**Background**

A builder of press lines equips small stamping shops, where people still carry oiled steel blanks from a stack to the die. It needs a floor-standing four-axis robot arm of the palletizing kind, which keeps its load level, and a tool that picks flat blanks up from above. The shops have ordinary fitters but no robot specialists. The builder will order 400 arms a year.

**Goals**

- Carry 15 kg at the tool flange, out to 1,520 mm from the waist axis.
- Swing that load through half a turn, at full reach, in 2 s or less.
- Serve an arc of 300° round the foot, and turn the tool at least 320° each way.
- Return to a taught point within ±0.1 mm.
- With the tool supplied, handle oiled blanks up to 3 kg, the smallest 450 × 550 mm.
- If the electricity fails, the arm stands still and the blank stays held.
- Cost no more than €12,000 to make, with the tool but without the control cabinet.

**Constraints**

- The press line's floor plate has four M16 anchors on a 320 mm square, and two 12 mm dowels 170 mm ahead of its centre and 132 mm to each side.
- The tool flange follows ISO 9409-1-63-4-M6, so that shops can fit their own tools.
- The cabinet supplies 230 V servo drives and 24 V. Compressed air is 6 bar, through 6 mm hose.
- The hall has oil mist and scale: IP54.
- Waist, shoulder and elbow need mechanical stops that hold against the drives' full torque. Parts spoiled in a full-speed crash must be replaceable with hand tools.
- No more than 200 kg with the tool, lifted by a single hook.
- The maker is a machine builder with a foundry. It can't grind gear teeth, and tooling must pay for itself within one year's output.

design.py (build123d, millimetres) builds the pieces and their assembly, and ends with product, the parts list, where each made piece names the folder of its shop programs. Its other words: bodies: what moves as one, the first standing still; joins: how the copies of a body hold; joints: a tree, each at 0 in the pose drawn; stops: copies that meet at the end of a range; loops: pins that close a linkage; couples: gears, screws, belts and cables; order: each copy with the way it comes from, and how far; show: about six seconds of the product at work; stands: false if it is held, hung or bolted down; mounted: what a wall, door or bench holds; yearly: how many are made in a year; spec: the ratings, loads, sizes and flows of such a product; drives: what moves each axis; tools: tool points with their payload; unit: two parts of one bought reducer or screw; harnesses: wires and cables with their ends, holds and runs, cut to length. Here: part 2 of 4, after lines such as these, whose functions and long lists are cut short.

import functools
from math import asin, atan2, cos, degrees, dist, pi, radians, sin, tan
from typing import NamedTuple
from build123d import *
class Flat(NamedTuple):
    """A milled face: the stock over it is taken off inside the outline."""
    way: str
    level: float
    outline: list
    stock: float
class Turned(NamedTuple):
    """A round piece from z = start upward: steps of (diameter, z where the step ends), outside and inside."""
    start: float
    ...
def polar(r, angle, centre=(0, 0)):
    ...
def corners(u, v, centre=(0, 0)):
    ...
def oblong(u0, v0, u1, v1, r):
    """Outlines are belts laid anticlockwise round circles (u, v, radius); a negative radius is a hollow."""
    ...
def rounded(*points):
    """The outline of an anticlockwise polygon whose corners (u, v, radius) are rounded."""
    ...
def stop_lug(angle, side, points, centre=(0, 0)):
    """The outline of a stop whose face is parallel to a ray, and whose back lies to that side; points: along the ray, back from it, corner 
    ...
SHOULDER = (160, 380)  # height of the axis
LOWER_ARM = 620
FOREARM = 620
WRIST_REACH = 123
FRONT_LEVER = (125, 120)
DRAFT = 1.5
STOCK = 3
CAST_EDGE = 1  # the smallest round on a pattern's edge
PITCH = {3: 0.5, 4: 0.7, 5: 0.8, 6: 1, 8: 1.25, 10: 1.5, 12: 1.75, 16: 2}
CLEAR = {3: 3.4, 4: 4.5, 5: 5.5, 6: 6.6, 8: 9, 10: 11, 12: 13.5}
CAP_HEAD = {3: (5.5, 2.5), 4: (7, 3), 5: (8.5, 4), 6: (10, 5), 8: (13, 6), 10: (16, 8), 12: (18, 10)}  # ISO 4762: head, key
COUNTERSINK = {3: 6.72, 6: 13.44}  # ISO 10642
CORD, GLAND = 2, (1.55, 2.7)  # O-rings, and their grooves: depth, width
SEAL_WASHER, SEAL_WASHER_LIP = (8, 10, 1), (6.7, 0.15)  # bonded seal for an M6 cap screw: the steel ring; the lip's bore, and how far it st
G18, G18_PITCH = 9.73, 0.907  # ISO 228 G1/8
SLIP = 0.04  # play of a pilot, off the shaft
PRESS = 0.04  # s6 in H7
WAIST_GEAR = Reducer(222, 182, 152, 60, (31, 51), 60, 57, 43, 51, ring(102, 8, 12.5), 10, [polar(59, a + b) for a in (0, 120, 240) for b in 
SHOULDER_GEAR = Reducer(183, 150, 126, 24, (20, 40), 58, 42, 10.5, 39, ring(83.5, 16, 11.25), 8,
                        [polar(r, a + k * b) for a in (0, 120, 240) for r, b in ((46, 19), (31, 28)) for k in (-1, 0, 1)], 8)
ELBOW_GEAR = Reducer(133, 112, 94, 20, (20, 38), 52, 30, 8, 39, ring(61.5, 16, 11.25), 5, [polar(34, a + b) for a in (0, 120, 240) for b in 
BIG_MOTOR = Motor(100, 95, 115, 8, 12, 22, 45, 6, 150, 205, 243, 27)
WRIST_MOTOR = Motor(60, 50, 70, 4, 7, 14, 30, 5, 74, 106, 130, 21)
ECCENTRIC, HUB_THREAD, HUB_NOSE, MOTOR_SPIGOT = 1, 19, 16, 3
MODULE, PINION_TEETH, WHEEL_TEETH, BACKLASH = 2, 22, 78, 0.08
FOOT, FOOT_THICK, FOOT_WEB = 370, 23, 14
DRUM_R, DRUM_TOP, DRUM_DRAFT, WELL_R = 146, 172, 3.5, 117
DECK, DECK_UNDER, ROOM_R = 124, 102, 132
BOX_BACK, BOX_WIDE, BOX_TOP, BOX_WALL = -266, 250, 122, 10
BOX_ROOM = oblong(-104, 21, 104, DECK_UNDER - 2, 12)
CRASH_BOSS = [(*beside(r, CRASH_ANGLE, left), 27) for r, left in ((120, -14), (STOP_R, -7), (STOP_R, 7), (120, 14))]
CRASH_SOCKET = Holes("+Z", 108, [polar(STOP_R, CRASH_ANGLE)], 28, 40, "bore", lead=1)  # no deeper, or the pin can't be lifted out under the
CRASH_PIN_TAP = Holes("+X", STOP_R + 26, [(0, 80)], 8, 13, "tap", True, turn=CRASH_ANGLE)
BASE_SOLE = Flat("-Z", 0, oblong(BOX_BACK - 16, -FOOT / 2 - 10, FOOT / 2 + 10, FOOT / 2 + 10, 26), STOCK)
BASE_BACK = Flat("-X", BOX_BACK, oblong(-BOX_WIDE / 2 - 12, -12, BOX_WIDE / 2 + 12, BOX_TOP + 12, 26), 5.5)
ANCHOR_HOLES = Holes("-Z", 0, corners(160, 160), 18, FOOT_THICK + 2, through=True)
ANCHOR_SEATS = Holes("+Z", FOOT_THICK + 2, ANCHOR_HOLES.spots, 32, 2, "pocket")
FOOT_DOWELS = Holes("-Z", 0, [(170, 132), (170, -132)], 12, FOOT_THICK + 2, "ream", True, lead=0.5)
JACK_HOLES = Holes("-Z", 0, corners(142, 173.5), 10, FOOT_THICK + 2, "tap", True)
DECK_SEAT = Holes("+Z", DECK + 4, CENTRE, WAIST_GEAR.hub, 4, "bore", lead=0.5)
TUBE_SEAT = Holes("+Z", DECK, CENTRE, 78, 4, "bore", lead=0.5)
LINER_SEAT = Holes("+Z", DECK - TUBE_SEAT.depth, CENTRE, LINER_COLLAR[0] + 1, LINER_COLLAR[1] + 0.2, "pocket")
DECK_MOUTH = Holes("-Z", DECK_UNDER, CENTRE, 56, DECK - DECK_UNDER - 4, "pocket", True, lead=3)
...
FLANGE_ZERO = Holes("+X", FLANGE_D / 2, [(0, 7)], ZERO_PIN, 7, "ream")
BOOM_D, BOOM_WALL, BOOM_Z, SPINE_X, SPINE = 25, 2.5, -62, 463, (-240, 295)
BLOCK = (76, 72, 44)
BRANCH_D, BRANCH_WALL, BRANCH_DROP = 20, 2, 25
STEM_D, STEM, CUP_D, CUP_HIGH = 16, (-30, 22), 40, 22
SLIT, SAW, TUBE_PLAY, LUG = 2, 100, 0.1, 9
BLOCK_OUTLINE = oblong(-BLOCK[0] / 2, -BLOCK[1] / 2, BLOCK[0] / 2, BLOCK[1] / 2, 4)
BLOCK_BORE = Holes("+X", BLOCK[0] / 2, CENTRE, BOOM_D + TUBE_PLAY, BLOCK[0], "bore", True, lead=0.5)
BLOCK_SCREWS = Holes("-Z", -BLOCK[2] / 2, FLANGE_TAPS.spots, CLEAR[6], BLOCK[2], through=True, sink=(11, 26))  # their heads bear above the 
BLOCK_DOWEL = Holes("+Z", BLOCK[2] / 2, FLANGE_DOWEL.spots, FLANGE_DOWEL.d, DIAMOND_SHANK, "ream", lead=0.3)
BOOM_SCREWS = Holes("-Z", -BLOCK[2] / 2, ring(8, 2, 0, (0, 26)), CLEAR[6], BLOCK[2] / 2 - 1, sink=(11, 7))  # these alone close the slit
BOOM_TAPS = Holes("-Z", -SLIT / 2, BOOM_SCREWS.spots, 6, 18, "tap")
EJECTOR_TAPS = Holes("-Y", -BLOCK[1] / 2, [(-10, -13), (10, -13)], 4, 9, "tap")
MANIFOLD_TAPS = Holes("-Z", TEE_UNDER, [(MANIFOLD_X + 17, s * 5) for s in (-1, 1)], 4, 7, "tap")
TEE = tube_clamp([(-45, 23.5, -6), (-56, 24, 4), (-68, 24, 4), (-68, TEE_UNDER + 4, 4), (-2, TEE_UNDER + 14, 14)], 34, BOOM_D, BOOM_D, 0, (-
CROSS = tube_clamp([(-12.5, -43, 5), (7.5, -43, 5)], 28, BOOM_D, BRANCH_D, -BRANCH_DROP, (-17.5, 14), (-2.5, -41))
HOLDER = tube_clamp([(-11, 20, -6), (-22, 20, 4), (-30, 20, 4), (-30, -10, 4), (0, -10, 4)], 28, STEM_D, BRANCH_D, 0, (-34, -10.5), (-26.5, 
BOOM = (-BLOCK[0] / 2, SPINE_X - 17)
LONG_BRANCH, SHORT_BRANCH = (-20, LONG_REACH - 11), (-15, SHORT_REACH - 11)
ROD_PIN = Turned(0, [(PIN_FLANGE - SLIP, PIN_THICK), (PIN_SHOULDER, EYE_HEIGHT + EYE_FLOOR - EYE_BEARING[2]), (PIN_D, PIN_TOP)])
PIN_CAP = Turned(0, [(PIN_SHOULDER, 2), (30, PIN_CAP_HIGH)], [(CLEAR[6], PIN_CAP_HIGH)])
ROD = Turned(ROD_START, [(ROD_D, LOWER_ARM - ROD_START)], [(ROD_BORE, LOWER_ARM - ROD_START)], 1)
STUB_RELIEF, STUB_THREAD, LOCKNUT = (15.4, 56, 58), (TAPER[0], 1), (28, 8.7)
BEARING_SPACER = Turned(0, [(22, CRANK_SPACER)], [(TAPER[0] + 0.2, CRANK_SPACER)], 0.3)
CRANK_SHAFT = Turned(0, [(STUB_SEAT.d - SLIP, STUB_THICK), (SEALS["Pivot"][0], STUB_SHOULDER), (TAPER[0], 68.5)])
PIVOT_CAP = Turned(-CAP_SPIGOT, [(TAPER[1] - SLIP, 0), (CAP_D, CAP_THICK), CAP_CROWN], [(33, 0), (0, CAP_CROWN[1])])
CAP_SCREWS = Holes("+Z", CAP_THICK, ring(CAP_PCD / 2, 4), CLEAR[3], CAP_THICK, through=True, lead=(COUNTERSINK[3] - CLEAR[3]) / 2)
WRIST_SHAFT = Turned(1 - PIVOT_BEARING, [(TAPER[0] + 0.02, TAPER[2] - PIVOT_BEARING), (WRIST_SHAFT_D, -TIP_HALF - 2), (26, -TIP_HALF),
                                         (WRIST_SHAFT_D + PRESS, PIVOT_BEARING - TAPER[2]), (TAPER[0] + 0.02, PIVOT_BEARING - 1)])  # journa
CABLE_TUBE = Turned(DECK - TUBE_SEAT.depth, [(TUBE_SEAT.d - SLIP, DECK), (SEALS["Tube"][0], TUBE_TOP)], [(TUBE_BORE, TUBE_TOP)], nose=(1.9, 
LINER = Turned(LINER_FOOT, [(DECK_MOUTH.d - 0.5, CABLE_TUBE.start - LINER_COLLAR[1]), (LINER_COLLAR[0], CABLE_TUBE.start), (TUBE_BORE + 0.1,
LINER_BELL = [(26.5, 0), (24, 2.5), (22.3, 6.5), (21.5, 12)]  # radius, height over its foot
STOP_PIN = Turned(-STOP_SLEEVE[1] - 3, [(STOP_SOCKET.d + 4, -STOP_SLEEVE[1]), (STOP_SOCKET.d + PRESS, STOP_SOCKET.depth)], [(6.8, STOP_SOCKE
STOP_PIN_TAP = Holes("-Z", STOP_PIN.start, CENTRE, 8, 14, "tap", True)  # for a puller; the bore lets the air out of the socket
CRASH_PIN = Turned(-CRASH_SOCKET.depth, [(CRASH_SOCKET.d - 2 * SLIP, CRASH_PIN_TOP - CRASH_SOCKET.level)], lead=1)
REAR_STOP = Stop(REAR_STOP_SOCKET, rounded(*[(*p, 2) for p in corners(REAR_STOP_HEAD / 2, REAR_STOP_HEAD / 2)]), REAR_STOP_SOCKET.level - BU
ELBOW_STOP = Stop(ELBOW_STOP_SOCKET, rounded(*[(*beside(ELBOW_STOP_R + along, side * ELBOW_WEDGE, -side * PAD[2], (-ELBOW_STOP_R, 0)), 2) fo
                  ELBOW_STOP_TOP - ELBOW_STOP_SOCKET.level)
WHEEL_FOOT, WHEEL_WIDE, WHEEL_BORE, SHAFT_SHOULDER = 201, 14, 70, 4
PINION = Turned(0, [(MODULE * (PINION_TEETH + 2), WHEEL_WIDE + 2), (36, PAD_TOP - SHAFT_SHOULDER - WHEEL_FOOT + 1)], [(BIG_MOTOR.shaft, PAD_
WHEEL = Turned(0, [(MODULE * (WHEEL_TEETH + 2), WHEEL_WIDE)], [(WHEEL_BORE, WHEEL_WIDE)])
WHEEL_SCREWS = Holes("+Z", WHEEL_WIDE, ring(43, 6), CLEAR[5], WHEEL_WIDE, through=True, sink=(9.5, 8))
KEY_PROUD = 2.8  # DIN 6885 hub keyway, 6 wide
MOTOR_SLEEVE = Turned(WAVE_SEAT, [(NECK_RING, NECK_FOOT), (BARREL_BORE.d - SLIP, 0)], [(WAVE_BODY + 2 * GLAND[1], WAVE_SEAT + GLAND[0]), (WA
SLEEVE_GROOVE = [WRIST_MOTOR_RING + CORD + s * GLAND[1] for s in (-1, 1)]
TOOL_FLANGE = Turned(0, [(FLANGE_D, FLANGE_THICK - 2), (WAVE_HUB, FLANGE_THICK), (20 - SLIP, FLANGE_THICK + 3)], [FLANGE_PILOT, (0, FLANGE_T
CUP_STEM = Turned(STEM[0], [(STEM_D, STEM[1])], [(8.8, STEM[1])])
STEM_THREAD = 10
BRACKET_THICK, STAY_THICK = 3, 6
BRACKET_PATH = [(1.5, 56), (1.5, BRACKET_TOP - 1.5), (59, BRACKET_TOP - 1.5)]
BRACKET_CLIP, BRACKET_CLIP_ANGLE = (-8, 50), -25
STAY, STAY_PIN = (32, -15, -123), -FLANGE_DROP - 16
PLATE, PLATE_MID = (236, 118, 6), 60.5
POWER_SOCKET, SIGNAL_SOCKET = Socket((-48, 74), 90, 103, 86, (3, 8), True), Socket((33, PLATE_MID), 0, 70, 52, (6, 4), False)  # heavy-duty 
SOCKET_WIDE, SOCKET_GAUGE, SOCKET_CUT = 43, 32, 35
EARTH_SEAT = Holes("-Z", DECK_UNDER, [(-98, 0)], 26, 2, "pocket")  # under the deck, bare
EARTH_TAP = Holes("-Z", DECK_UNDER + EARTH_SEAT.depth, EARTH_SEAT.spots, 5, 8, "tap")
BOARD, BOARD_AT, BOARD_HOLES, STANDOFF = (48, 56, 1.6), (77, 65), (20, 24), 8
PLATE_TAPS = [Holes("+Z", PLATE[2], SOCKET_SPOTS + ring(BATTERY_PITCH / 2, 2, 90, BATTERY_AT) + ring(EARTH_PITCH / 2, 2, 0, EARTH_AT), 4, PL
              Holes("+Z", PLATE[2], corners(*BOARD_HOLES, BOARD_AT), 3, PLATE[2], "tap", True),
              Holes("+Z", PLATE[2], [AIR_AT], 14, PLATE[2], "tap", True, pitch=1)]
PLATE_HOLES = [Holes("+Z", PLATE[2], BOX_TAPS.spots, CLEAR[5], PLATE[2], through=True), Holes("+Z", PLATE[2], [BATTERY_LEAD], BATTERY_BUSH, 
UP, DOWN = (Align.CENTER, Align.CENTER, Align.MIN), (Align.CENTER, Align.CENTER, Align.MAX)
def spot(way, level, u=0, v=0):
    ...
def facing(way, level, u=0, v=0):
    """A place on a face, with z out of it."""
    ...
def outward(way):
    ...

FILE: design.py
def belt(outline, grow=0):
    """The arcs of an outline as (start, middle, end, centre, radius); straight lines join them."""
    circles = [(u, v, r + grow) for u, v, r in outline]
    normals = [degrees(atan2(b[1] - a[1], b[0] - a[0]) + asin((a[2] - b[2]) / dist(a[:2], b[:2]))) - 90 for a, b in zip(circles, circles[1:] + circles[:1])]
    arcs = []
    for (u, v, r), first, last in zip(circles, normals[-1:] + normals[:-1], normals):
        sweep = (last - first) % 360 if r > 0 else -((first - last) % 360)
        arcs.append((*(polar(r, first + f * sweep, (u, v)) for f in (0, 0.5, 1)), (u, v), r))
    return arcs


def rim(outline, axis, level, grow=0):
    if len(outline) == 1:
        u, v, r = outline[0]
        return Wire.make_circle(r + grow, Plane(facing("+" + axis[-1], level, u, v)))
    arcs = [[spot(axis, level, *p) for p in arc[:3]] for arc in belt(outline, grow)]
    return Wire([edge for arc, after in zip(arcs, arcs[1:] + arcs[:1]) for edge in (Edge.make_three_point_arc(*arc), Edge.make_line(arc[2], after[0]))])


def prism(outline, axis, start, end, grow=0):
    return Solid.extrude(Face(rim(outline, axis, start, grow)), spot(axis, end - start))


def drafted(outline, axis, start, end, edge=0, draft=DRAFT, grow=0):
    """An outline drawn from start to end with foundry draft, its far edge rounded."""
    body = Solid.make_loft([rim(outline, axis, start, grow), rim(outline, axis, end, grow - abs(end - start) * tan(radians(draft)))], ruled=True)
    top = body.faces().sort_by(Axis((0, 0, 0), spot(axis, end - start)))[-1]
    return body.fillet(edge, top.edges()) if edge else body


def parted(outline, axis, low, parting, high, edge=0, grow=0):
    """The same to both sides of a parting."""
    return drafted(outline, axis, parting, low, edge, grow=grow).fuse(drafted(outline, axis, parting, high, edge, grow=grow))


def window(outline, axis, low, parting, high):
    """A cast opening, narrowest at the parting."""
    return drafted(outline, axis, parting, low, draft=-2).fuse(drafted(outline, axis, parting, high, draft=-2))


def blended(body, boss, r):
    """Two cast shapes with a fillet where they meet."""
    whole = body + boss
    return whole.fillet(r, new_edges(body, boss, combined=whole))


def slot(length, width, centre=(0, 0)):
    return [(centre[0] + s * (length - width) / 2, centre[1], width / 2) for s in (-1, 1)]


def half_section(points):
    """The sketch of a round piece: (radius, z) all the way round."""
    with BuildSketch(Plane.XZ) as sketch:
        Polygon(*points, align=None)
    return sketch.sketch


def pilot(holes):
    """Diameter and depth of what is drilled before a tap or a reamer."""
    if holes.kind == "ream":
        return holes.d - (0.2 if holes.d < 13 else 0.5), holes.depth + 1
    pitch = holes.pitch or PITCH[holes.d]
    return round(holes.d - pitch + 0.01, 1), holes.depth + 2 * pitch


def hole_profile(holes):
    """(radius, depth) down one hole, from its mouth to its axis."""
    r, (sink_d, sink_depth) = holes.d / 2, holes.sink
    points = [(sink_d / 2, 0), (sink_d / 2, sink_depth), (r, sink_depth)] if sink_d else [(r + holes.lead, 0), (r, holes.lead)] if holes.lead else [(r, 0)]
    points.append((r, holes.depth))
    if holes.through or holes.kind in ("bore", "pocket"):
        return points + [(0, holes.depth)]
    if holes.kind != "drill":
        d, depth = pilot(holes)
        points += [(d / 2, holes.depth), (d / 2, depth)]
    return points + [(0, points[-1][1] + points[-1][0] / tan(radians(holes.point / 2)))]


def machined(*features):
    """What the cutters take out for these holes and faces."""
    cuts = []
    for f in features:
        if isinstance(f, Flat):
            cuts.append(prism(f.outline, f.way, f.level, f.level + outward(f.way) * (f.stock + 0.5)))
        else:
            cutter = Solid.revolve(Face(Wire.make_polygon([(0, 0, 0), *((r, 0, -z) for r, z in hole_profile(f))])), 360, Axis.Z)
            cuts += [Rot(0, 0, f.turn) * facing(f.way, f.level, *p) * cutter for p in f.spots]
    return cuts




def base_room(reach=0):
    """The hollow under the deck and in the connector box; reach lengthens it at the box's mouth."""
    with BuildPart() as room:
        add(drafted([(0, 0, ROOM_R)], "Z", -STOCK, DECK_UNDER, 12, draft=2.5))
        add(prism(BOX_ROOM, "X", BOX_BACK - BASE_BACK.stock - reach, -50))
        box = prism(oblong(-112, BOX_WALL, 112, BOX_TOP - BOX_WALL, 8), "X", BOX_BACK + 17, -FLOOR_D / 2 - 8)
        add(box.fillet(5, box.edges().filter_by(Axis.X, reverse=True)))
    return room.part


@functools.cache
def base_body():
    with BuildPart() as body:
        add(drafted(oblong(-FOOT / 2, -FOOT / 2, FOOT / 2, FOOT / 2, 25), "Z", -STOCK, FOOT_THICK + 2, 3))
        for angle in (-90, 0, 90):  # the foot is thinner between the anchors
            add(Rot(0, 0, angle) * prism(rounded((-100, FOOT_WEB, 8), (100, FOOT_WEB, 8), (124, 38, 1), (-124, 38, 1)), "X", 100, FOOT), mode=Mode.SUBTRACT)
        drum = drafted([(0, 0, DRUM_R)], "Z", -STOCK, DRUM_TOP, 4, draft=DRUM_DRAFT)
        add(blended(drum, drafted(oblong(BOX_BACK - BASE_BACK.stock, -BOX_WIDE / 2, -40, BOX_WIDE / 2, 10), "Z", -STOCK, BOX_TOP, 3), 5))
        add(Solid.make_cone(DRUM_R + 18, DRUM_R - 4, FOOT_THICK + 5))
        add(drafted(CRASH_BOSS, "Z", 0, CRASH_SOCKET.level, 3))
        for angle in (-45, 45):  # ribs to the front anchors
            add(drafted([(*polar(r, angle), 8) for r in (130, 196)], "Z", 0, 130) & Solid.make_cone(215, 130, 130))
        add(drafted([(0, 0, WELL_R)], "Z", DRUM_TOP, DECK_SEAT.level, 4, draft=2), mode=Mode.SUBTRACT)
    return body.part


def make_base():
    with BuildPart() as base:
        add(base_body())
        add(base_room(), mode=Mode.SUBTRACT)
        add(machined(BASE_SOLE), mode=Mode.SUBTRACT)
        add(machined(BASE_BACK, ANCHOR_SEATS, DECK_SEAT, TUBE_SEAT, LINER_SEAT, DECK_MOUTH, CRASH_SOCKET, FLOOR_SEAT, DECK_CLIP_SEATS, EARTH_SEAT, SUMP_WAY), mode=Mode.SUBTRACT)
        add(machined(GASKET_SEAT, FLOOR_GASKET_SEAT, ANCHOR_HOLES, *DRAINS, SUMP, BASE_ZERO, FOOT_DOWELS, JACK_HOLES, DECK_SCREWS), mode=Mode.SUBTRACT)
        add(machined(SUMP_TAP, CRASH_PIN_TAP, EARTH_TAP, DECK_CLIP_TAPS, FLOOR_TAPS, BOX_TAPS), mode=Mode.SUBTRACT)
    return base.part


def turret_rooms(reach=0):
    """The cored gear chambers of waist and shoulder."""
    r = WAIST_GEAR.body / 2 - STOCK
    with BuildPart() as waist:
        revolve(half_section([(0, 165 - reach), (r, 165 - reach), (r, CHAMBER_ROOF), (0, CHAMBER_ROOF)]), Axis.Z)
        fillet(waist.edges().sort_by(Axis.Z)[-1], 3)
    with BuildPart() as shoulder:
        add(prism([(*SHOULDER, SHOULDER_GEAR.body / 2 - STOCK)], "Y", -WALL - reach, SHOULDER_SEAT + SHOULDER_BORE.depth - STOCK))
        add(prism([(*SHOULDER, 22)], "Y", 0, SHOULDER_MOTOR_FACE + STOCK + reach))
    return [waist.part, shoulder.part]


@functools.cache
def turret_body():
    with BuildPart() as body:
        revolve(half_section([(0, TURRET_SOLE - 8), (SKIRT_R - 7, TURRET_SOLE - 8), (SKIRT_R, TURRET_SOLE + 11), (SKIRT_R, PLATE_UNDER + 5), (82, PLATE_UNDER + 5), (41, PAD_TOP + 2.5), (0, PAD_TOP + 4)]), Axis.Z)
        for s in (-1, 1):
            add(drafted(oblong(-200, 150, 200, TURRET_SOLE - 5.5, 1), "Y", 0, s * 180, draft=-1.1), mode=Mode.SUBTRACT)
            plate = drafted(oblong(-200, PLATE_UNDER - 2.5, 200, PLATE_TOP + 2.5, 5), "Y", 0, s * 180, draft=1.1) & Solid.make_cylinder(PLATE_R, 300)
            add(plate.fillet(5, [e for e in plate.edges() if e.length > 3 * PLATE_R]))
        add(drafted(DOG_OUTLINE, "Y", 0, -DOG_R - 3, draft=1) & Solid.make_cone(DOG_R + 1, PLATE_R - 1, 68, Plane.XY.offset(TURRET_SOLE - 10)))  # stop dog
        wall = parted(WALL_OUTLINE, "Y", -WALL, 0, WALL, 5).cut(window(WALL_WINDOW, "Y", -WALL - 1, 0, WALL + 1))
        add(wall.cut(*[drafted(WALL_WINDOW, "Y", s * (WALL - 4), s * (WALL + 1), draft=-40) for s in (-1, 1)]))
        add(drafted(FRONT_STOP, "Y", 0, BUFFER_TOP - STOCK))
        add(parted(FRONT_STOP_EAR, "Y", -WALL, 0, WALL))
        add(drafted([(*REAR_STOP_AT, REAR_STOP_SOCKET.d)], "Y", 0, SHOULDER_BACK, 3))  # boss for the rear stop's shank
        (x0, x1), (y0, y1) = ((middle - size / 2, middle + size / 2) for middle, size in zip(LIFT_AT, LIFT_BOSS))
        add(parted(oblong(x0, 440, x1, LIFT_TAP.level, 3), "Y", y0, 0, y1))  # lifting boss
        add(parted([(*polar(r, 90, SHOULDER), 10) for r in (90, SHOULDER_ZERO_R)], "Y", -WALL, 0, WALL, 3))  # ear for the zeroing pin
        add(blended(drafted([(*SHOULDER, 96)], "Y", 0, SHOULDER_BACK, 8), drafted([(*p, 14) for p in corners(41, 41, SHOULDER)], "Y", 1, SHOULDER_MOTOR_FACE + STOCK), 5))
        add(drafted(POST_PAD, "Y", 0, POST_BACK - STOCK))
        add(drafted(oblong(-124, 222, 10, PAD_TOP + 5, 7), "Y", 0, 146, 2, draft=1) & Solid.make_cylinder(PLATE_R - 6, 300))  # pads for the waist motor and the saddles
        for (x, y), side in ((NEAR_SADDLE, -1), (FAR_SADDLE, 1)):
            add(drafted(oblong(x - 30, 222, x + 30, PAD_TOP + 5, 7), "Y", 0, y + 12 * side, 2, draft=1))
    return body.part


def make_turret():
    with BuildPart() as turret:
        add(turret_body())
        add(turret_rooms(), mode=Mode.SUBTRACT)
        add(machined(TURRET_FACE, *MOTOR_PADS, POST_SEAT, FRONT_STOP_TOP, SHOULDER_MOTOR_PAD, SHOULDER_RECESS), mode=Mode.SUBTRACT)
        add(machined(*SADDLE_PADS, WAIST_SEAT, SLEEVE_SEAT, TUBE_SEAL_SEAT, TUBE_MOUTH, GROMMET_SEAT, TURRET_ZERO_WAY, WAIST_PILOT, PINION_ROOM, SHOULDER_BORE, SHOULDER_THROAT, SHOULDER_PILOT, SHOULDER_SEAL_SEAT, REAR_STOP_SEAT), mode=Mode.SUBTRACT)
        add(machined(WAIST_TAPS, WAIST_MOTOR_TAPS, TURRET_SADDLE_TAPS, WAIST_GREASE, SHOULDER_TAPS, ARCH_TAP, POST_TAPS, SHOULDER_MOTOR_TAPS, SHOULDER_GREASE, LIFT_TAP), mode=Mode.SUBTRACT)
        add(machined(STOP_SOCKET, REAR_STOP_SOCKET, POST_DOWEL_SEATS, TURRET_ZERO, SHOULDER_ZERO), mode=Mode.SUBTRACT)
    return turret.part


def post_body():
    with BuildPart() as body:
        add(drafted(POST_OUTLINE, "Y", POST_PARTING, PIN_FACE, 4))
        add(drafted(POST_OUTLINE, "Y", POST_PARTING, POST_BACK + STOCK, 3))
        add(window(POST_SLOT, "Y", PIN_FACE - 1, POST_PARTING, POST_BACK + STOCK + 1), mode=Mode.SUBTRACT)
        fillet(body.faces().sort_by(Axis.Y)[0].inner_wires()[0].edges(), 3)
    return body.part


def make_rod_post():
    with BuildPart() as post:
        add(post_body())
        add(machined(POST_FACE, POST_PIN_SEAT), mode=Mode.SUBTRACT)
        add(machined(POST_SCREWS, POST_DOWELS, POST_PIN_SCREWS), mode=Mode.SUBTRACT)
    return post.part


def arm_recesses(reach):
    flare = reach * tan(radians(2))
    return [drafted(outline, "Y", ARM_OUT - reach, floor, edge, draft=2, grow=flare) for outline, floor, edge in ((HUB_RECESS, HUB_FLOOR, 4), (ELBOW_RECESS, ELBOW_FLOOR, 3))]

def arm_room(reach=1):
    """Both hub recesses and the cable way between them."""
    tunnel = parted(ARM_OUTLINE, "Y", ARM_OUT + ARM_WALL, ARM_PARTING, ARM_IN - ARM_WALL, 5, grow=-ARM_WALL)
    side = rounded((55, ARM_OUT, 1), (LOWER_ARM - 40, ARM_OUT, 1), (LOWER_ARM - 40, ELBOW_FLOOR - 4, 3), (LOWER_ARM - 72, ELBOW_FLOOR - 4, 4), (LOWER_ARM - 74, ARM_IN, 1),
                   (124, ARM_IN, 1), (112, HUB_FLOOR, 6), (55, HUB_FLOOR, 3))
    with BuildPart() as room:
        add(tunnel & prism(side, "Z", -100, 100))
        add(drafted([(*polar(r, 0, ELBOW_STOP_AT), 25) for r in (0, 30)], "Y", ARM_IN, ELBOW_STOP_SOCKET.level - ELBOW_STOP_SOCKET.depth, 2), mode=Mode.SUBTRACT)  # boss for the elbow stop's shank
        for recess in arm_recesses(reach):
            add(recess)
        add(prism(slot(*PORT, ARM_PORT), "Z", ARM_PORT_TOP - ARM_PORT_DEEP, ARM_PORT_TOP + 1))
    return room.part


@functools.cache
def arm_body():
    ramp = rounded((-100, ARM_OUT + 22, 1), (95, ARM_OUT, 300), (700, ARM_OUT, 1), (700, 0, 1), (-100, 0, 1))  # the rim sinks toward the arm's foot
    with BuildPart() as body:
        add(drafted(ARM_OUTLINE, "Y", ARM_PARTING, ARM_OUT - 1) & prism(ramp, "Z", -100, 100))
        fillet([e for e in body.edges() if e.bounding_box().max.Y < ARM_PARTING - 5 and e.bounding_box().size.X > 1], 9)
        add(drafted(ARM_OUTLINE, "Y", ARM_PARTING, ARM_IN, 8))
        add(drafted(ARM_LUG, "Y", ARM_LUG_FOOT, ARM_LUG_TOP, 1))
        add(drafted([(0, 0, 96)], "Y", ARM_IN + 1, HUB_SEAT.level, 3), mode=Mode.SUBTRACT)
        for x in ARM_PADS:
            add(drafted([(x, z, 10) for z in ARM_PAD_HOLES], "Y", ARM_OUT + 1, ARM_OUT - 2, draft=20))
        pad = parted(oblong(ARM_PORT[0] - 48, 66, ARM_PORT[0] + 48, ARM_PORT_TOP + 10, 4), "Y", ARM_PARTING - 21, ARM_PARTING, ARM_PARTING + 21, 2)
        add(pad.split(Plane.XY.offset(ARM_PORT_TOP), Keep.BOTTOM))
    return body.part


def make_lower_arm():
    with BuildPart() as arm:
        add(arm_body())
        add(arm_room(), mode=Mode.SUBTRACT)
        add(machined(HUB_SEAT, ELBOW_SEAT, STUB_SEAT, ELBOW_STOP_SEAT, ARM_ZERO, ARM_ELBOW_ZERO), mode=Mode.SUBTRACT)
        add(machined(HUB_SCREWS, HUB_PLUG, ELBOW_SCREWS, ELBOW_CLAMP_HOLE, ARM_CLAMP_HOLES, ARM_PAD_TAPS, HUB_SADDLE_TAPS, ELBOW_STOP_SOCKET, ARM_PORT_TAPS), mode=Mode.SUBTRACT)
    return arm.part


def forearm_beam(rows, wall=0):
    """A loft through flat-sided sections, drafted from the parting at y = 0."""
    slope, r, sections = tan(radians(2)), FOREARM_EDGE - wall * 0.8, []
    for x, near, far, low, high in rows:
        near, far, low, high = near + wall, far - wall, low + wall, high - wall
        sections.append(rim(rounded((near, low - near * slope, r), (0, low, 60), (far, low + far * slope, r), (far, high - far * slope, r), (0, high, 60), (near, high + near * slope, r)), "X", x))
    return Solid.make_loft(sections)


def forearm_ports(reach):
    return [drafted(slot(*PORT, port), "Y", 15, PORT_FACE + STOCK + reach, grow=0.6) for port in FOREARM_PORTS]


def forearm_rooms(reach=1):
    """The cable way with its two ports, and the elbow's gear chamber."""
    with BuildPart() as way:
        add(forearm_beam(FOREARM_ROWS[2:-1], FOREARM_WALL).split(Plane.YZ.offset(FOREARM_SOLID)))
        for port in forearm_ports(reach):
            add(port)
    with BuildPart() as chamber:
        add(prism([(0, 0, ELBOW_GEAR.body / 2 - STOCK)], "Y", ELBOW_FLANGE - STOCK - reach, ELBOW_CHAMBER - STOCK))
        add(prism([(0, 0, 20)], "Y", 0, ELBOW_MOTOR_FACE + STOCK + reach))
    return [way.part, chamber.part]


@functools.cache
def forearm_body():
    with BuildPart() as body:
        add(forearm_beam(FOREARM_ROWS))
        add(parted([(*TIE_LUG.spots[0], 6), *oblong(516, -22, 534, 48, 3)[1:], (519, -19, 3)], "Y", -TIE_LUG.level, 0, TIE_LUG.level))  # lugs for a dress kit
        for pad, slope, side in zip(WRIST_PAD_ANGLES, SLOPE_STOPS, (1, -1)):
            add(parted(stop_lug(pad - slope, side, HORN, (FOREARM, 0)), "Y", -HORN_WIDE / 2, 0, HORN_WIDE / 2))
        add(drafted(FOLDED_NOTCH, "Y", -30, ELBOW_FLANGE - STOCK), mode=Mode.SUBTRACT)
        add(drafted(FOLDED_LUG, "Y", 0, ELBOW_LUGS[0]))
        add(drafted([(-20, -90, 60), (0, 0, 88), (-20, 100, 60)], "Y", -30, ELBOW_FLANGE - STOCK, draft=33), mode=Mode.SUBTRACT)  # scoop round the reducer
        add(parted(OPEN_LUG, "Y", ELBOW_LUGS[0], 0, ELBOW_LUGS[1]))
        add(parted(OPEN_ROOT, "Y", ELBOW_FLANGE - STOCK, 0, ELBOW_LUGS[1]))
        add(drafted([(0, 0, ELBOW_HUB_R)], "Y", 0, ELBOW_FLANGE - STOCK))
        add(drafted([(0, 0, ELBOW_HUB_R)], "Y", 0, ELBOW_BACK, 3))
        add(parted([(*polar(r, ELBOW_ZERO_ANGLE), 9) for r in (66, ELBOW_ZERO_R)], "Y", FOREARM_ZERO.level, 0, FOREARM_ZERO.level + FOREARM_ZERO.depth))  # ear for the zeroing pin
        add(drafted([(0, 0, 56)], "Y", 0, ELBOW_BOSS))
        add(drafted([(*p, 11) for p in corners(31, 31)], "Y", 0, ELBOW_MOTOR_FACE + STOCK))
        add(parted([(FOREARM, 0, TIP_R)], "Y", -TIP_HALF - STOCK, 0, TIP_HALF + STOCK))
        for port in FOREARM_PORTS:
            add(drafted(slot(GUARD[0] + 2, GUARD[1] + 2, port), "Y", 20, PORT_FACE + STOCK))
        add(drafted([(*FOREARM_CLIP, 10)], "Y", 20, FOREARM_CLIP_TAP.level, 1))
    return body.part


def make_forearm():
    with BuildPart() as forearm:
        add(forearm_body())
        add(forearm_rooms(), mode=Mode.SUBTRACT)
        add(machined(ELBOW_FLANGE_FACE, ELBOW_MOTOR_PAD, *TIP_FACES, *PORT_FACES), mode=Mode.SUBTRACT)
        add(machined(ELBOW_BORE, WHEEL_ROOM, ELBOW_THROAT, ELBOW_PILOT, ELBOW_SEAL_SEAT, TIP_BORE, FOREARM_ZERO), mode=Mode.SUBTRACT)
        add(machined(ELBOW_TAPS, ELBOW_MOTOR_TAPS, ELBOW_GREASE, TIE_LUG, PORT_TAPS, FOREARM_CLIP_TAP, BRACKET_TAPS), mode=Mode.SUBTRACT)
    return forearm.part


@functools.cache
def crank_body():
    with BuildPart() as body:
        add(parted(CRANK_OUTLINE, "Y", CRANK_OUT, CRANK_PARTING, CRANK_IN, 3))
        for pocket in CRANK_POCKETS:
            add(drafted(pocket, "Y", CRANK_OUT - 0.5, CRANK_OUT + 7, 3, draft=10), mode=Mode.SUBTRACT)
            add(drafted(pocket, "Y", CRANK_IN + 0.5, CRANK_IN - 7, 3, draft=10), mode=Mode.SUBTRACT)
        for opening in CRANK_WINDOWS:
            add(window(opening, "Y", CRANK_OUT, CRANK_PARTING, CRANK_IN), mode=Mode.SUBTRACT)
        fillet([edge for side in body.faces().filter_by(Plane.XZ) for mouth in side.inner_wires() for edge in mouth.edges()], CAST_EDGE)
        add(drafted([(0, 0, 30)], "Y", CRANK_PARTING, CRANK_NOSE, 3))
        fillet(body.edges(Select.NEW), 2)
    return body.part


def make_crank():
    with BuildPart() as crank:
        add(crank_body())
        add(machined(CRANK_CAP_SEAT, CRANK_BORE, CRANK_MOUTH, CRANK_PIN_SEATS), mode=Mode.SUBTRACT)
        with Locations(facing("-Y", CRANK_CLIP_AT)):
            Cylinder(CRANK_CLIP.groove / 2, CRANK_CLIP.slot, mode=Mode.SUBTRACT)
        add(machined(CRANK_CAP_TAPS, CRANK_PIN_SCREWS), mode=Mode.SUBTRACT)
    return crank.part


@functools.cache
def wrist_body():
    barrel = [(0, NECK_FOOT - STOCK - 1), (NECK_R, NECK_FOOT - 2), (NECK_R, NECK_FOOT + 4), (BARREL_R, NECK_FOOT + 12), (BARREL_R, BARREL_TOP - 4), (BARREL_R - 3, BARREL_TOP - 1), (0, BARREL_TOP + 1)]
    with BuildPart() as body:
        add(drafted(NEAR_CHEEK, "Y", -CHEEK_IN, -CHEEK_OUT, 4))
        add(drafted(CHEEK_POCKET, "Y", -CHEEK_OUT - 0.5, -CHEEK_OUT + 4, draft=35), mode=Mode.SUBTRACT)
        add(drafted(CHEEK_WINDOW, "Y", -CHEEK_IN + 1, -CHEEK_OUT, draft=-2), mode=Mode.SUBTRACT)
        add(drafted([(*FRONT_LEVER, 25)], "Y", -CHEEK_OUT + 8, PIN_FACE, 1.5))
        add(drafted(FAR_CHEEK, "Y", CHEEK_IN, CHEEK_OUT, 4))
        for s in (-1, 1):
            add(drafted([(0, 0, 31)], "Y", s * (CHEEK_OUT - 2), s * (CHEEK_OUT + STOCK)))
        add(Pos(*J4_AT) * Solid.revolve(half_section(barrel).face(), 360, Axis.Z))
        add(prism(WEB_OUTLINE, "Y", -CHEEK_IN, CHEEK_IN))  # cored web between the cheeks; it carries the two stop pads
    return body.part


def make_wrist_housing():
    with BuildPart() as wrist:
        add(wrist_body())
        add(machined(*PIVOT_FACES, NECK_FACE), mode=Mode.SUBTRACT)
        add(machined(*PIVOT_BORES, HORN_PIN_SEAT, BARREL_BORE), mode=Mode.SUBTRACT)
        add(machined(*PIVOT_TAPS, HORN_PIN_SCREWS, FAR_CHEEK_TAPS, NECK_TAPS, BARREL_ZERO, BARREL_TAP), mode=Mode.SUBTRACT)
    return wrist.part


def eye_body():
    with BuildPart() as body:
        Cylinder(EYE_R, EYE_WIDE)
        fillet(body.edges().filter_by(GeomType.CIRCLE), 2)
        add(Rot(0, 90, 0) * Solid.revolve(half_section([(0, EYE_R - 4), (9.5, EYE_R - 4), (9.5, EYE_R + 1), (EYE_SHANK / 2, 34), (EYE_SHANK / 2, EYE_LONG + 1), (0, EYE_LONG + 1)]).face(), 360, Axis.Z))
        Cylinder(EYE_HOLE / 2, EYE_WIDE, mode=Mode.SUBTRACT)
    return body.part


def make_rod_eye():
    with BuildPart() as eye:
        add(eye_body())
        add(machined(EYE_END, EYE_BORE, EYE_TAP), mode=Mode.SUBTRACT)
        with Locations((0, 0, EYE_CLIP_AT)):
            Cylinder(EYE_CLIP.groove / 2, EYE_CLIP.slot, mode=Mode.SUBTRACT)
    return eye.part


def make_left_hand_eye():
    """The same casting, tapped left-hand."""
    return make_rod_eye()


# Turned pieces


def chain(start, steps, lead, side):
    """(radius, z) up the outside (side 1) or inside (side -1), with a lead-in on every edge."""
    points = []
    for k, (d, end) in enumerate(steps):
        for z, other, way in ((start, k - 1, 1), (end, k + 1, -1)):
            rise = side * (d - steps[other][0]) / 2 if 0 <= other < len(steps) else 2 * lead
            points += [(d / 2 - side * lead, z), (d / 2, z + way * lead)][::way] if d and rise > lead else [(d / 2, z)]
        start = end
    return points


def outside(piece):
    points = chain(piece.start, piece.outside, piece.lead, 1)
    if piece.nose:
        (d, top), (side, angle) = piece.outside[-1], piece.nose
        points[-2:] = [(d / 2, top - side / tan(radians(angle))), (d / 2 - side, top)]
    return points


def turned(piece):
    inside = piece.inside or [(0, piece.outside[-1][1])]
    return half_section(outside(piece) + chain(piece.start, inside, piece.lead, -1)[::-1])


def make_rod_pin():
    with BuildPart() as pin:
        revolve(turned(ROD_PIN), Axis.Z)
        add(machined(PIN_TAPS, PIN_END_TAP), mode=Mode.SUBTRACT)
    return pin.part


def make_pin_cap():
    with BuildPart() as cap:
        revolve(turned(PIN_CAP), Axis.Z)
        with Locations((0, 0, PIN_CAP.outside[-1][1])):
            CounterSinkHole(CLEAR[6] / 2, COUNTERSINK[6] / 2, counter_sink_angle=90)
    return cap.part


def make_levelling_rod():
    with BuildPart() as rod:  # M20 x 1.5, left-hand at the top: turning it in place sets the wrist level
        revolve(turned(ROD), Axis.Z)
    return rod.part


def make_crank_shaft():
    d, low, high = STUB_RELIEF
    with BuildPart() as shaft:
        revolve(turned(CRANK_SHAFT), Axis.Z)
        revolve(half_section([(d / 2, low), (d, low), (d, high), (d / 2, high)]), Axis.Z, mode=Mode.SUBTRACT)
        add(machined(STUB_SCREWS), mode=Mode.SUBTRACT)
    return shaft.part


def make_bearing_spacer():
    with BuildPart() as spacer:
        revolve(turned(BEARING_SPACER), Axis.Z)
    return spacer.part


def make_pivot_cap():
    with BuildPart() as cap:
        revolve(turned(PIVOT_CAP), Axis.Z)
        add(machined(CAP_SCREWS), mode=Mode.SUBTRACT)
    return cap.part


def make_wrist_shaft():
    with BuildPart() as shaft:
        revolve(turned(WRIST_SHAFT), Axis.Z)
    return shaft.part


def make_cable_tube():
    with BuildPart() as tube:
        revolve(turned(CABLE_TUBE), Axis.Z)
    return tube.part


def make_tube_liner():
    bell = [(r, LINER.start + z) for r, z in LINER_BELL]
    with BuildPart() as liner:
        revolve(turned(LINER), Axis.Z)
        revolve(half_section([(0, LINER.start), *bell, (0, bell[-1][1])]), Axis.Z, mode=Mode.SUBTRACT)
    return liner.part


def make_stop_pin():
    with BuildPart() as pin:
        revolve(turned(STOP_PIN._replace(inside=[])), Axis.Z)
        Hole(STOP_PIN.inside[0][0] / 2)
        add(machined(STOP_PIN_TAP), mode=Mode.SUBTRACT)
    return pin.part


def make_crash_pin():
    with BuildPart() as pin:
        revolve(turned(CRASH_PIN), Axis.Z)
    return pin.part


def stop_blank(kind):
    return Turned(1 - kind.socket.depth, [(kind.socket.d + PRESS, 0), (STOP_COLLAR[0], kind.high)])


def steel_stop(kind):
    with BuildPart() as stop:
        revolve(turned(stop_blank(kind)), Axis.Z)
        split(bisect_by=Plane.XY.offset(STOP_COLLAR[1]), keep=Keep.BOTTOM)
        add(prism(kind.head, "Z", STOP_COLLAR[1], kind.high))
    return stop.part


def make_rear_stop():
    return steel_stop(REAR_STOP)


def make_elbow_stop():
    return steel_stop(ELBOW_STOP)


def tooth_gaps(teeth):
    """The gaps of an involute wheel, 20 degrees, with a tooth on +x."""
    pitch_r = MODULE * teeth / 2
    base_r, root_r, tip_r = pitch_r * cos(radians(20)), pitch_r - 1.25 * MODULE, pitch_r + 1.1 * MODULE
    low = max(base_r, root_r)

    def half_gap(r):
        roll = (r * r / base_r ** 2 - 1) ** 0.5
        return degrees(pi / 2 / teeth + BACKLASH / 2 / pitch_r - tan(radians(20)) + radians(20) + roll - atan2(roll, 1))

    radii = [low + (tip_r - low) * f for f in (0, 0.1, 0.25, 0.5, 0.75, 1)]
    with BuildSketch() as gap:
        with BuildLine():
            flanks = [[polar(r, 180 / teeth + s * half_gap(r)) for r in radii] for s in (-1, 1)]
            roots = [polar(root_r, 180 / teeth + s * half_gap(low)) for s in (-1, 1)] if low > root_r else []
            for flank in flanks:
                Spline(*flank)
            Line(flanks[0][-1], flanks[1][-1])
            Polyline(flanks[0][0], *roots, flanks[1][0])
        make_face()
    return [Rot(0, 0, 360 * k / teeth) * gap.face() for k in range(teeth)]


def make_waist_pinion():
    with BuildPart() as pinion:
        revolve(turned(PINION), Axis.Z)
        extrude(tooth_gaps(PINION_TEETH), PINION.outside[0][1], dir=(0, 0, 1), mode=Mode.SUBTRACT)
        Box(BIG_MOTOR.shaft / 2 + KEY_PROUD, BIG_MOTOR.key, 100, align=(Align.MIN, Align.CENTER, Align.CENTER), mode=Mode.SUBTRACT)
    return pinion.part


def make_centre_wheel():
    with BuildPart() as wheel:
        revolve(turned(WHEEL), Axis.Z)
        extrude(tooth_gaps(WHEEL_TEETH), WHEEL_WIDE, dir=(0, 0, 1), mode=Mode.SUBTRACT)
        add(machined(WHEEL_SCREWS), mode=Mode.SUBTRACT)
    return wheel.part


def make_motor_sleeve():
    with BuildPart() as sleeve:
        revolve(turned(MOTOR_SLEEVE), Axis.Z)
        revolve(annulus(*SLEEVE_GROOVE, -GLAND[0], 0), Axis.Z, mode=Mode.SUBTRACT)
        add(machined(SLEEVE_SCREWS, WRIST_MOTOR_TAPS), mode=Mode.SUBTRACT)
    return sleeve.part


def make_tool_flange():
    with BuildPart() as flange:
        revolve(turned(TOOL_FLANGE), Axis.Z)
        add(machined(FLANGE_TAPS, FLANGE_DOWEL, FLANGE_SCREWS, FLANGE_ZERO), mode=Mode.SUBTRACT)
    return flange.part


def make_cup_stem():
    with BuildPart() as stem:
        revolve(turned(CUP_STEM), Axis.Z)
        with Locations((0, 0, STEM[0]), (0, 0, STEM[1] - STEM_THREAD)):
            Cylinder(G18 / 2, STEM_THREAD, align=UP, mode=Mode.SUBTRACT)
    return stem.part


# Sheet pieces


def strip(path, thick):
    """The side view of a strip that is bent to an inside radius of its thickness."""
    with BuildSketch(Plane.YZ) as side:
        with BuildLine():
            FilletPolyline(*path, radius=1.5 * thick)
        trace(line_width=thick)
    return side.sketch


def plate_outline():
    with BuildSketch() as outline:
        with Locations((0, PLATE_MID)):
            RectangleRounded(*PLATE[:2], 5)
        for socket in (POWER_SOCKET, SIGNAL_SOCKET):
            with Locations(socket.at):
                RectangleRounded(SOCKET_CUT, socket.cut, 1, socket.turn, mode=Mode.SUBTRACT)
    return outline.sketch


def make_connector_plate():
    with BuildPart() as plate:
        extrude(plate_outline(), PLATE[2])
        add(machined(*PLATE_TAPS, *PLATE_HOLES), mode=Mode.SUBTRACT)
    return plate.part


def make_plate_gasket():
    with BuildPart() as gasket:
        with BuildSketch():
            add(Face(rim(BOX_ROOM, "Z", 0, GASKET_WIDE)))
            add(Face(rim(BOX_ROOM, "Z", 0)), mode=Mode.SUBTRACT)
        extrude(amount=GASKET)
    return gasket.part


def make_floor_cover():
    with BuildPart() as cover:
        with BuildSketch():
            Circle(FLOOR_D / 2)
            with Locations(*FLOOR_TAPS.spots):
                Circle(CLEAR[4] / 2, mode=Mode.SUBTRACT)
        extrude(amount=FLOOR_THICK)
    return cover.part


def make_glide_disc():
    with BuildPart() as disc:
        with BuildSketch():
            Circle(ROOM_R - 4)
        extrude(amount=GLIDE_THICK)
    return disc.part


def make_floor_gasket():
    with BuildPart() as gasket:
        with BuildSketch():
            Circle(ROOM_R + GASKET_WIDE)
            Circle(ROOM_R, mode=Mode.SUBTRACT)
        extrude(amount=GASKET)
    return gasket.part


def make_elbow_bracket():
    with BuildPart() as bracket:
        extrude(strip(BRACKET_PATH, BRACKET_THICK), BRACKET_WIDE / 2, both=True)
        with Locations(*[facing("-Y", 0, s * BRACKET_PITCH / 2, BRACKET_SCREWS) for s in (-1, 1)]):
            Hole(CLEAR[5] / 2, BRACKET_THICK)
        with Locations((*BRACKET_CLIP, BRACKET_TOP)):
            Hole(CLEAR[5] / 2, BRACKET_THICK)
    return bracket.part

def make_torque_stay():
    wide, top, foot = STAY
    with BuildPart() as stay:
        with BuildSketch():
            with Locations((WRIST_REACH, (top + foot) / 2)):
                RectangleRounded(wide, top - foot, 4)
            with Locations(*STAY_SPOTS):
                Circle(CLEAR[5] / 2, mode=Mode.SUBTRACT)
            with Locations((WRIST_REACH, STAY_PIN)):
                SlotOverall(11, 8.5, rotation=90, mode=Mode.SUBTRACT)
        extrude(amount=STAY_THICK)
    return stay.part


def make_port_guard():
    with BuildPart() as guard:
        with BuildSketch():
            SlotOverall(*GUARD[:2])
            SlotOverall(PORT[0] - 2, PORT[1] - 2, mode=Mode.SUBTRACT)
            with GridLocations(GUARD_PITCH, 1, 2, 1):
                Circle(CLEAR[4] / 2, mode=Mode.SUBTRACT)
        extrude(amount=GUARD[2])
    return guard.part


def make_battery_board():
    with BuildPart() as board:
        Box(*BOARD, align=UP)
        with Locations(*corners(*BOARD_HOLES)):
            Hole(1.6)
    return board.part


# Milled pieces and the tool's tubes


def make_cable_saddle():
    with BuildPart() as saddle:
        add(prism(SADDLE_OUTLINE, "Y", -SADDLE[1] / 2, SADDLE[1] / 2))
        add(machined(SADDLE_SCREWS), mode=Mode.SUBTRACT)
    return saddle.part


def make_conduit_plate():
    with BuildPart() as plate:
        add(prism(CONDUIT_OUTLINE, "Z", 0, SADDLE[1]))
        add(machined(CONDUIT_SCREWS, CONDUIT_TAPS), mode=Mode.SUBTRACT)
    return plate.part


def make_tool_block():
    with BuildPart() as block:  # its top fits ISO 9409-1-63-4-M6
        add(prism(BLOCK_OUTLINE, "Z", -BLOCK[2] / 2, BLOCK[2] / 2))
        with Locations((0, 0, BLOCK[2] / 2)):
            Cylinder((FLANGE_PILOT[0] - SLIP) / 2, SPIGOT, align=UP)
        chamfer(block.edges().sort_by(Axis.Z)[-1], 0.5)
        add(machined(BLOCK_BORE, BLOCK_SCREWS, BLOCK_DOWEL, BOOM_SCREWS, BOOM_TAPS, EJECTOR_TAPS), mode=Mode.SUBTRACT)
        Box(BLOCK[0], BLOCK[1], SLIT, align=(Align.CENTER, Align.MIN, Align.CENTER), mode=Mode.SUBTRACT)
    return block.part


def saw_plunge(kind):
    """The saw's middle when it has opened the top of a blind socket up to the relief."""
    return kind.relief - 18, (kind.socket.d + SAW) / 2 - 4


def slit_clamp(kind, *more):
    with BuildPart() as clamp:
        add(prism(kind.outline, "Y", -kind.wide / 2, kind.wide / 2))
        add(machined(kind.bore, kind.socket, kind.lug_screw, kind.ear_screw, *more), mode=Mode.SUBTRACT)
        Box(40, kind.wide, SLIT, align=(Align.MIN, Align.CENTER, Align.CENTER), mode=Mode.SUBTRACT)
        if kind.socket.through:
            with Locations((0, *kind.socket.spots[0])):
                Box(SAW, SLIT, SAW, align=DOWN, mode=Mode.SUBTRACT)
        else:
            with Locations(facing("+Y", 0, *saw_plunge(kind))):
                Cylinder(SAW / 2, SLIT, mode=Mode.SUBTRACT)
            with Locations((kind.relief, 0, -kind.socket.d / 4)):
                Box(SLIT, kind.wide, SAW, align=UP, mode=Mode.SUBTRACT)
    return clamp.part


def make_tee_clamp():
    return slit_clamp(TEE, MANIFOLD_TAPS)


def make_cross_clamp():
    return slit_clamp(CROSS)


def make_cup_holder():
    return slit_clamp(HOLDER)


def tube(d, wall, start, end):
    with BuildPart() as length:
        with BuildSketch(Plane.YZ.offset(start)):
            Circle(d / 2)
            Circle(d / 2 - wall, mode=Mode.SUBTRACT)
        extrude(amount=end - start)
    return length.part


def make_boom():
    return tube(BOOM_D, BOOM_WALL, *BOOM)


def make_spine():
    return tube(BOOM_D, BOOM_WALL, *SPINE)


def make_long_branch():
    return tube(BRANCH_D, BRANCH_WALL, *LONG_BRANCH)


def make_short_branch():
    return tube(BRANCH_D, BRANCH_WALL, *SHORT_BRANCH)




def annulus(inner, outer, low, high):
    return half_section([(inner / 2, low), (outer / 2, low), (outer / 2, high), (inner / 2, high)])


def sleeve(inner, outer, low, high):
    with BuildPart() as part:
        revolve(annulus(inner, outer, low, high), Axis.Z)
    return part.part


def make_reducer_case(gear):
    """The pin ring with its bolting flange."""
    low, high = gear.flange
    with BuildPart() as case:
        revolve(turned(Turned(6, [(gear.body, low), (gear.od, high), (gear.body - SLIP, gear.length)],
                              [(gear.hub + 0.1, 9), (gear.hub + 4, 20), (gear.hub - 4, gear.length - 11), (gear.hub + 4, gear.length)])), Axis.Z)
        revolve(annulus(gear.body - 2 * GLAND[0], gear.od, high + 3, high + 3 + GLAND[1]), Axis.Z, mode=Mode.SUBTRACT)
        with Locations((0, 0, 21)), PolarLocations(gear.hub / 2 - 2, gear.lobes + 1):
            Cylinder(1.5, gear.length - 33, align=UP)
        with Locations(*gear.case_spots):
            Hole(CLEAR[gear.case_screw] / 2)
    return case.part


def face_seal_r(gear):
    return 34.5 if gear is WAIST_GEAR else gear.hub / 2 - 4


def make_reducer_carrier(gear):
    """Output flange, three posts and the hold flange."""
    with BuildPart() as carrier:
        revolve(turned(Turned(0, [(gear.hub - SLIP, 8.95), (gear.hub - 14, 20)], [(gear.bore, 20)])), Axis.Z)
        with Locations((0, 0, 20)), PolarLocations(gear.crank_r - 2, 3):
            Cylinder(gear.hub * 0.08, gear.length - 31, align=UP)
        revolve(annulus(gear.bore, gear.hub - 14, gear.length - 11, gear.length), Axis.Z)
        with Locations((0, 0, 10)), PolarLocations(gear.crank_r, 3, 60):
            Cylinder(gear.hub * 0.05, gear.length, align=UP, mode=Mode.SUBTRACT)
        with Locations(*gear.hub_spots):
            Cylinder(gear.hub_screw / 2, HUB_THREAD, align=UP, mode=Mode.SUBTRACT)
        revolve(annulus(2 * face_seal_r(gear) - GLAND[1], 2 * face_seal_r(gear) + GLAND[1], 0, GLAND[0]), Axis.Z, mode=Mode.SUBTRACT)
        if gear is WAIST_GEAR:
            revolve(turned(Turned(gear.length - 11, [(79, gear.length - 10), (SLEEVE_SEAT.d, gear.length + 1)], lead=0.1)), Axis.Z, mode=Mode.SUBTRACT)
            with Locations(*SUMP.spots):  # grease way
                Cylinder(SUMP.d / 2, 20, align=UP, mode=Mode.SUBTRACT)
        else:
            Cylinder(gear.bore / 2 + 1, 4, align=UP)  # sealing cap
    return carrier.part


def make_main_bearing(gear):
    with BuildPart() as bearing:
        revolve(annulus(gear.hub - 13.9, gear.hub - 9, 0, 11), Axis.Z)
        revolve(annulus(gear.hub - 10, gear.hub, 3, 8), Axis.Z)
        revolve(annulus(gear.hub - 1, gear.hub + 4, 0, 11), Axis.Z)
    return bearing.part


def make_cycloid_disc(gear):
    with BuildPart() as disc:
        with BuildSketch():
            Circle(gear.hub / 2 - 3.6 - ECCENTRIC)
            with PolarLocations(gear.hub / 2 - 2.6 - ECCENTRIC, gear.lobes):
                Circle(2.4, mode=Mode.SUBTRACT)
            Circle(gear.bore / 2 + 1, mode=Mode.SUBTRACT)
            with PolarLocations(gear.crank_r - 2, 3):
                Circle(gear.hub * 0.08 + ECCENTRIC + 0.2, mode=Mode.SUBTRACT)
            with PolarLocations(gear.crank_r, 3, 60):
                Circle(gear.hub * 0.07, mode=Mode.SUBTRACT)
        extrude(amount=(gear.length - 34) / 2)
    return disc.part


def disc_places(gear):
    return [Pos(ECCENTRIC, 0, 21), Pos(-ECCENTRIC, 0, gear.length / 2 + 5)]


def make_reducer_crank(gear):
    """A crankshaft with two eccentrics and its spur wheel."""
    with BuildPart() as crank:
        revolve(turned(Turned(10, [(gear.hub * 0.1, gear.length + 2), (2 * (gear.crank_r - gear.sun_r) - 0.4, gear.length + 9)])), Axis.Z)
        with Locations(*disc_places(gear)):
            Cylinder(gear.hub * 0.07, (gear.length - 34) / 2, align=UP)
    return crank.part


def make_input_sleeve():
    top = WAIST_GEAR.length
    with BuildPart() as part:
        revolve(turned(Turned(top - 10, [(65, top), (70, top + 2), (2 * WAIST_GEAR.sun_r, top + 11), (98, WHEEL_FOOT - DECK), (WHEEL_BORE - SLIP, CHAMBER_ROOF - DECK), (65, CHAMBER_ROOF - DECK + 9.5)],
                              [(58, CHAMBER_ROOF - DECK + 9.5)])), Axis.Z)
        with Locations(*WHEEL_SCREWS.spots):
            Hole(2.5)
    return part.part


def keyed_hub(motor, steps, start):
    """A hub on a motor's shaft, drawn against its shoulder by an end screw."""
    end = -motor.shaft_length - 1
    with BuildPart() as hub:
        revolve(turned(Turned(start, steps, [(CLEAR[motor.key], end), (motor.shaft, -SHAFT_SHOULDER)])), Axis.Z)
        with Locations((0, 0, end + 1)):
            Box(motor.shaft / 2 + KEY_PROUD, motor.key, 60, align=(Align.MIN, Align.CENTER, Align.MIN), mode=Mode.SUBTRACT)
    return hub.part


def make_input_gear(gear, motor, hub):
    nose = -motor.shaft_length - HUB_NOSE
    with BuildPart() as part:
        add(keyed_hub(motor, [(2 * gear.sun_r, -motor.shaft_length - 5), (hub, -SHAFT_SHOULDER)], nose))
        revolve(annulus(CLEAR[motor.key], SEAL_WASHER[1], nose, nose + 1), Axis.Z)  # the seal washer's seat is flat up to the hole
    return part.part


def make_wave_generator():
    return keyed_hub(WRIST_MOTOR, [(49.5, -36), (24, -SHAFT_SHOULDER)], -WRIST_MOTOR.shaft_length - HUB_NOSE)


def make_circular_spline():
    with BuildPart() as spline:
        revolve(turned(Turned(WAVE_SEAT - WAVE_FLANGE, [(NECK_RING, WAVE_SEAT), (WAVE_BODY - SLIP, -36)], [(66, WAVE_SEAT), (58, -48), (51, -36)])), Axis.Z)
        with Locations(*SLEEVE_SCREWS.spots):
            Hole(CLEAR[4] / 2)
    return spline.part


def make_flexspline():
    with BuildPart() as cup:
        revolve(turned(Turned(WAVE_OUTPUT, [(WAVE_HUB, WAVE_SEAT + 2), (50.8, -36)], [(20, WAVE_OUTPUT + 4), (0, WAVE_SEAT + 3), (49.6, -36)], 0.2)), Axis.Z)
        with Locations(*[(*p, WAVE_OUTPUT) for p in FLANGE_SCREWS.spots]):
            Cylinder(2.5, 12, align=UP, mode=Mode.SUBTRACT)
        revolve(half_section([(WAVE_HUB / 2, WAVE_SEAT - 8), (WAVE_HUB / 2, WAVE_SEAT - 2), (WAVE_HUB / 2 - 3, WAVE_SEAT - 5)]), Axis.Z, mode=Mode.SUBTRACT)
    return cup.part


def make_cross_roller_ring():
    r = WAVE_HUB / 2 + 0.05
    with BuildPart() as race:
        revolve(half_section([(r, WAVE_SEAT - 9.5), (33, WAVE_SEAT - 9.5), (33, WAVE_SEAT), (r, WAVE_SEAT), (r, WAVE_SEAT - 2), (r - 3, WAVE_SEAT - 5), (r, WAVE_SEAT - 8)]), Axis.Z)
    return race.part


def motor_sockets(motor):
    """Power and encoder socket: the middle of the mouth, and the thread."""
    return [(facing("+X", motor.frame / 2 + 9, 0, motor.stator + 4), motor.socket - 4), (facing("+X", motor.frame * 0.42 + 15, 0, (motor.brake + motor.encoder) / 2 - 1), 12)]


def make_motor_housing(motor):
    a = motor.frame
    with BuildPart() as housing:
        with BuildSketch():
            RectangleRounded(a, a, a * 0.07)
        extrude(amount=motor.brake)
        with BuildSketch(Plane.XY.offset(motor.flange)):  # reliefs for the screws and the driver
            with PolarLocations(motor.pcd / 2 + a / 4 - CAP_HEAD[motor.screw][0] / 2 - 1.5, 4, 45):
                Circle(a / 4)
        extrude(amount=motor.brake, mode=Mode.SUBTRACT)
        for z in (motor.flange + 10, motor.stator + 22):  # seams of the end shields
            with BuildSketch(Plane.XY.offset(z)):
                Rectangle(a + 2, a + 2)
                Rectangle(a - 1.6, a - 1.6, mode=Mode.SUBTRACT)
            extrude(amount=1, mode=Mode.SUBTRACT)
        with BuildSketch(Plane.XY.offset(motor.brake)) as cap:
            Rectangle(a * 0.84, a * 0.84)
            chamfer(cap.vertices(), a * 0.2)
        extrude(amount=motor.encoder - motor.brake)
        chamfer(housing.faces().sort_by(Axis.Z)[-1].edges(), a * 0.03)
        with BuildSketch(Plane.XY.offset(motor.encoder)):  # sunk field for the rating plate
            RectangleRounded(a * 0.36, a * 0.56, a * 0.04)
        extrude(amount=-1.5, mode=Mode.SUBTRACT)
        Cylinder((motor.pilot - SLIP) / 2, MOTOR_SPIGOT, align=DOWN)
        for place, thread in motor_sockets(motor):
            with Locations(place):
                Cylinder(thread / 2, 16, align=DOWN)
        journal = motor.shaft + 3.1
        revolve(turned(Turned(-4, [(journal, motor.flange + 6), (a * 0.88, motor.stator - 10), (journal, motor.stator), (a * 0.8, motor.brake - 4), (a * 0.6, motor.encoder - 4)], lead=0.1)), Axis.Z, mode=Mode.SUBTRACT)
        with PolarLocations(motor.pcd / 2, 4, 45):
            Hole(CLEAR[motor.screw] / 2)
    return housing.part


def make_motor_stator(motor):
    a, low, high = motor.frame, motor.flange + 8, motor.stator - 12
    with BuildPart() as stator:
        revolve(turned(Turned(low, [(a * 0.76, low + a * 0.12), (a * 0.88, high - a * 0.12), (a * 0.76, high)], [(a / 2 + 1, high)])), Axis.Z)
    return stator.part


def make_motor_rotor(motor):
    journal = motor.shaft + 3
    with BuildPart() as rotor:
        revolve(turned(Turned(-motor.shaft_length, [(motor.shaft, -SHAFT_SHOULDER), (journal, motor.flange + 6.1), (journal + 6, motor.flange + 16), (motor.frame / 2, motor.stator - 20),
                                                    (journal + 6, motor.stator - 10.1), (journal, motor.brake - 6), (9, motor.encoder - 10)])), Axis.Z)
        with Locations((0, 0, -motor.shaft_length)):
            Cylinder(motor.key / 2, 18, align=UP, mode=Mode.SUBTRACT)
        add(make_shaft_key(motor), mode=Mode.SUBTRACT)
    return rotor.part


def make_shaft_key(motor):
    with BuildPart() as key:
        with BuildSketch(Plane.YZ.offset(motor.shaft / 2 + motor.key / 2 - 0.5)), Locations((0, -motor.shaft_length / 2 - 2)):
            SlotOverall(motor.shaft_length - 10, motor.key, rotation=90)
        extrude(amount=-motor.key)
    return key.part


def make_motor_brake(motor):
    a = motor.frame
    with BuildPart() as brake:  # magnet body, friction disc, end plate
        revolve(turned(Turned(motor.stator, [(a * 0.78, motor.brake - 16), (a * 0.66, motor.brake - 12), (a * 0.78, motor.brake - 8)], [(motor.shaft + 4, motor.brake - 8)])), Axis.Z)
    return brake.part


def make_motor_encoder(motor):
    return sleeve(9.5, motor.frame * 0.6, motor.brake - 2, motor.encoder - 8)


def make_angled_plug(d, thread):
    """z is out of the socket; the cable leaves along +x."""
    with BuildPart() as plug:
        revolve(turned(Turned(-7, [(d, 1), (d - 2, d + 1)], [(thread, 0), (0, d + 1)])), Axis.Z)
        with Locations(Pos(0, 0, d / 2 + 1) * Rot(0, 90, 0)):
            Cylinder(d / 2 - 2, 1.4 * d, align=UP)
        with BuildSketch(Plane.YZ.offset(1.4 * d)), Locations((0, d / 2 + 1)):
            RegularPolygon(d / 2 - 1, 6)
        extrude(amount=0.4 * d)
    return plug.part


def make_bearing_ring(size, outer):
    bore, od, wide = size
    land, track = (bore / 2 + f * (od - bore) + 0.02 * outer for f in (0.14, 0.34))
    seat, edge = (od if outer else bore) / 2, wide / 5 - 0.02 * outer
    with BuildPart() as race:
        revolve(half_section([(seat, 0), (land, 0), (land, edge), (track, edge + 1), (track, wide - edge - 1), (land, wide - edge), (land, wide), (seat, wide)]), Axis.Z)
    return race.part


def make_taper_outer_ring():
    slope = tan(radians(TAPER_ANGLE))
    with BuildPart() as ring:
        Cylinder(TAPER_OD / 2, TAPER_CW, align=(Align.CENTER, Align.CENTER, Align.MIN))
        fillet(ring.edges().filter_by(GeomType.CIRCLE).sort_by(Axis.Z)[0], TAPER_RO)
        Cone(0.04 - TAPER_APEX * slope, 0.04 + (TAPER_CW - TAPER_APEX) * slope, TAPER_CW, align=(Align.CENTER, Align.CENTER, Align.MIN), mode=Mode.SUBTRACT)
    return ring.part


def make_taper_inner_ring():
    half = radians(TAPER_ANGLE - TAPER_LEAN)  # the roller's own taper
    slope = tan(radians(TAPER_LEAN) - half)
    long = 0.68 * TAPER_B
    low, high = TAPER_T - 0.87 * TAPER_B, TAPER_T - 0.19 * TAPER_B  # the raceway lies between two ribs
    r_low, r_high = (low - TAPER_APEX) * slope + 0.05, (high - TAPER_APEX) * slope + 0.05
    cage = (TAPER_BORE + TAPER_OD) / 4 + 0.2 * TAPER_ROLLER
    flare = 0.41 * TAPER_B * tan(radians(TAPER_LEAN))
    with BuildPart() as ring:
        with Locations((0, 0, (low + high) / 2)):
            Cone(cage - flare, cage + flare, 0.82 * TAPER_B)
            Cone(cage - flare - 0.12 * TAPER_ROLLER, cage + flare - 0.12 * TAPER_ROLLER, 0.82 * TAPER_B, mode=Mode.SUBTRACT)
        with Locations(*[Rot(0, 0, 360 * k / TAPER_N) * Pos(0, 0, TAPER_APEX) * Rot(0, TAPER_LEAN, 0) * Pos(0, 0, TAPER_S) for k in range(TAPER_N)]):
            Cone((TAPER_S - long / 2) * tan(half), (TAPER_S + long / 2) * tan(half), long)
        with BuildSketch(Plane.XZ):
            Polygon((TAPER_BORE / 2, TAPER_T - TAPER_B), (r_low + 0.12 * TAPER_ROLLER, TAPER_T - TAPER_B), (r_low + 0.12 * TAPER_ROLLER, low), (r_low, low), (r_high, high),
                    (r_high + 0.35 * TAPER_ROLLER, high), (r_high + 0.35 * TAPER_ROLLER, TAPER_T), (TAPER_BORE / 2, TAPER_T), align=None)
        revolve(axis=Axis.Z)
        fillet(ring.edges().filter_by(GeomType.CIRCLE).group_by(Axis.Z)[-1].sort_by(SortBy.RADIUS)[0], TAPER_RI)
    return ring.part


def make_lip_seal(shaft, od, wide):
    r, big = shaft / 2, od / 2
    with BuildPart() as seal:
        revolve(half_section([(r + 1, 0), (big, 0), (big, wide), (big - 1.5, wide), (big - 1.5, 1.5), (r + 2.5, 1.5), (r + 2.5, wide - 1), (r + 0.8, wide - 1), (r, wide - 2), (r, wide - 3)]), Axis.Z)
    return seal.part


def make_o_ring(r):
    with BuildPart() as seal:
        Torus(r, CORD / 2)
    return seal.part


def make_circlip(size):
    with BuildPart() as clip:
        revolve(annulus(size.groove - 2 * size.wide, size.groove, -size.thick / 2, size.thick / 2), Axis.Z)
        Box(size.groove, 6, 4, align=(Align.MIN, Align.CENTER, Align.CENTER), mode=Mode.SUBTRACT)
    return clip.part


def hexagon(flats, z):
    with BuildSketch(Plane.XY.offset(z)) as sketch:
        RegularPolygon(flats / 2, 6, major_radius=False)
    return sketch.sketch
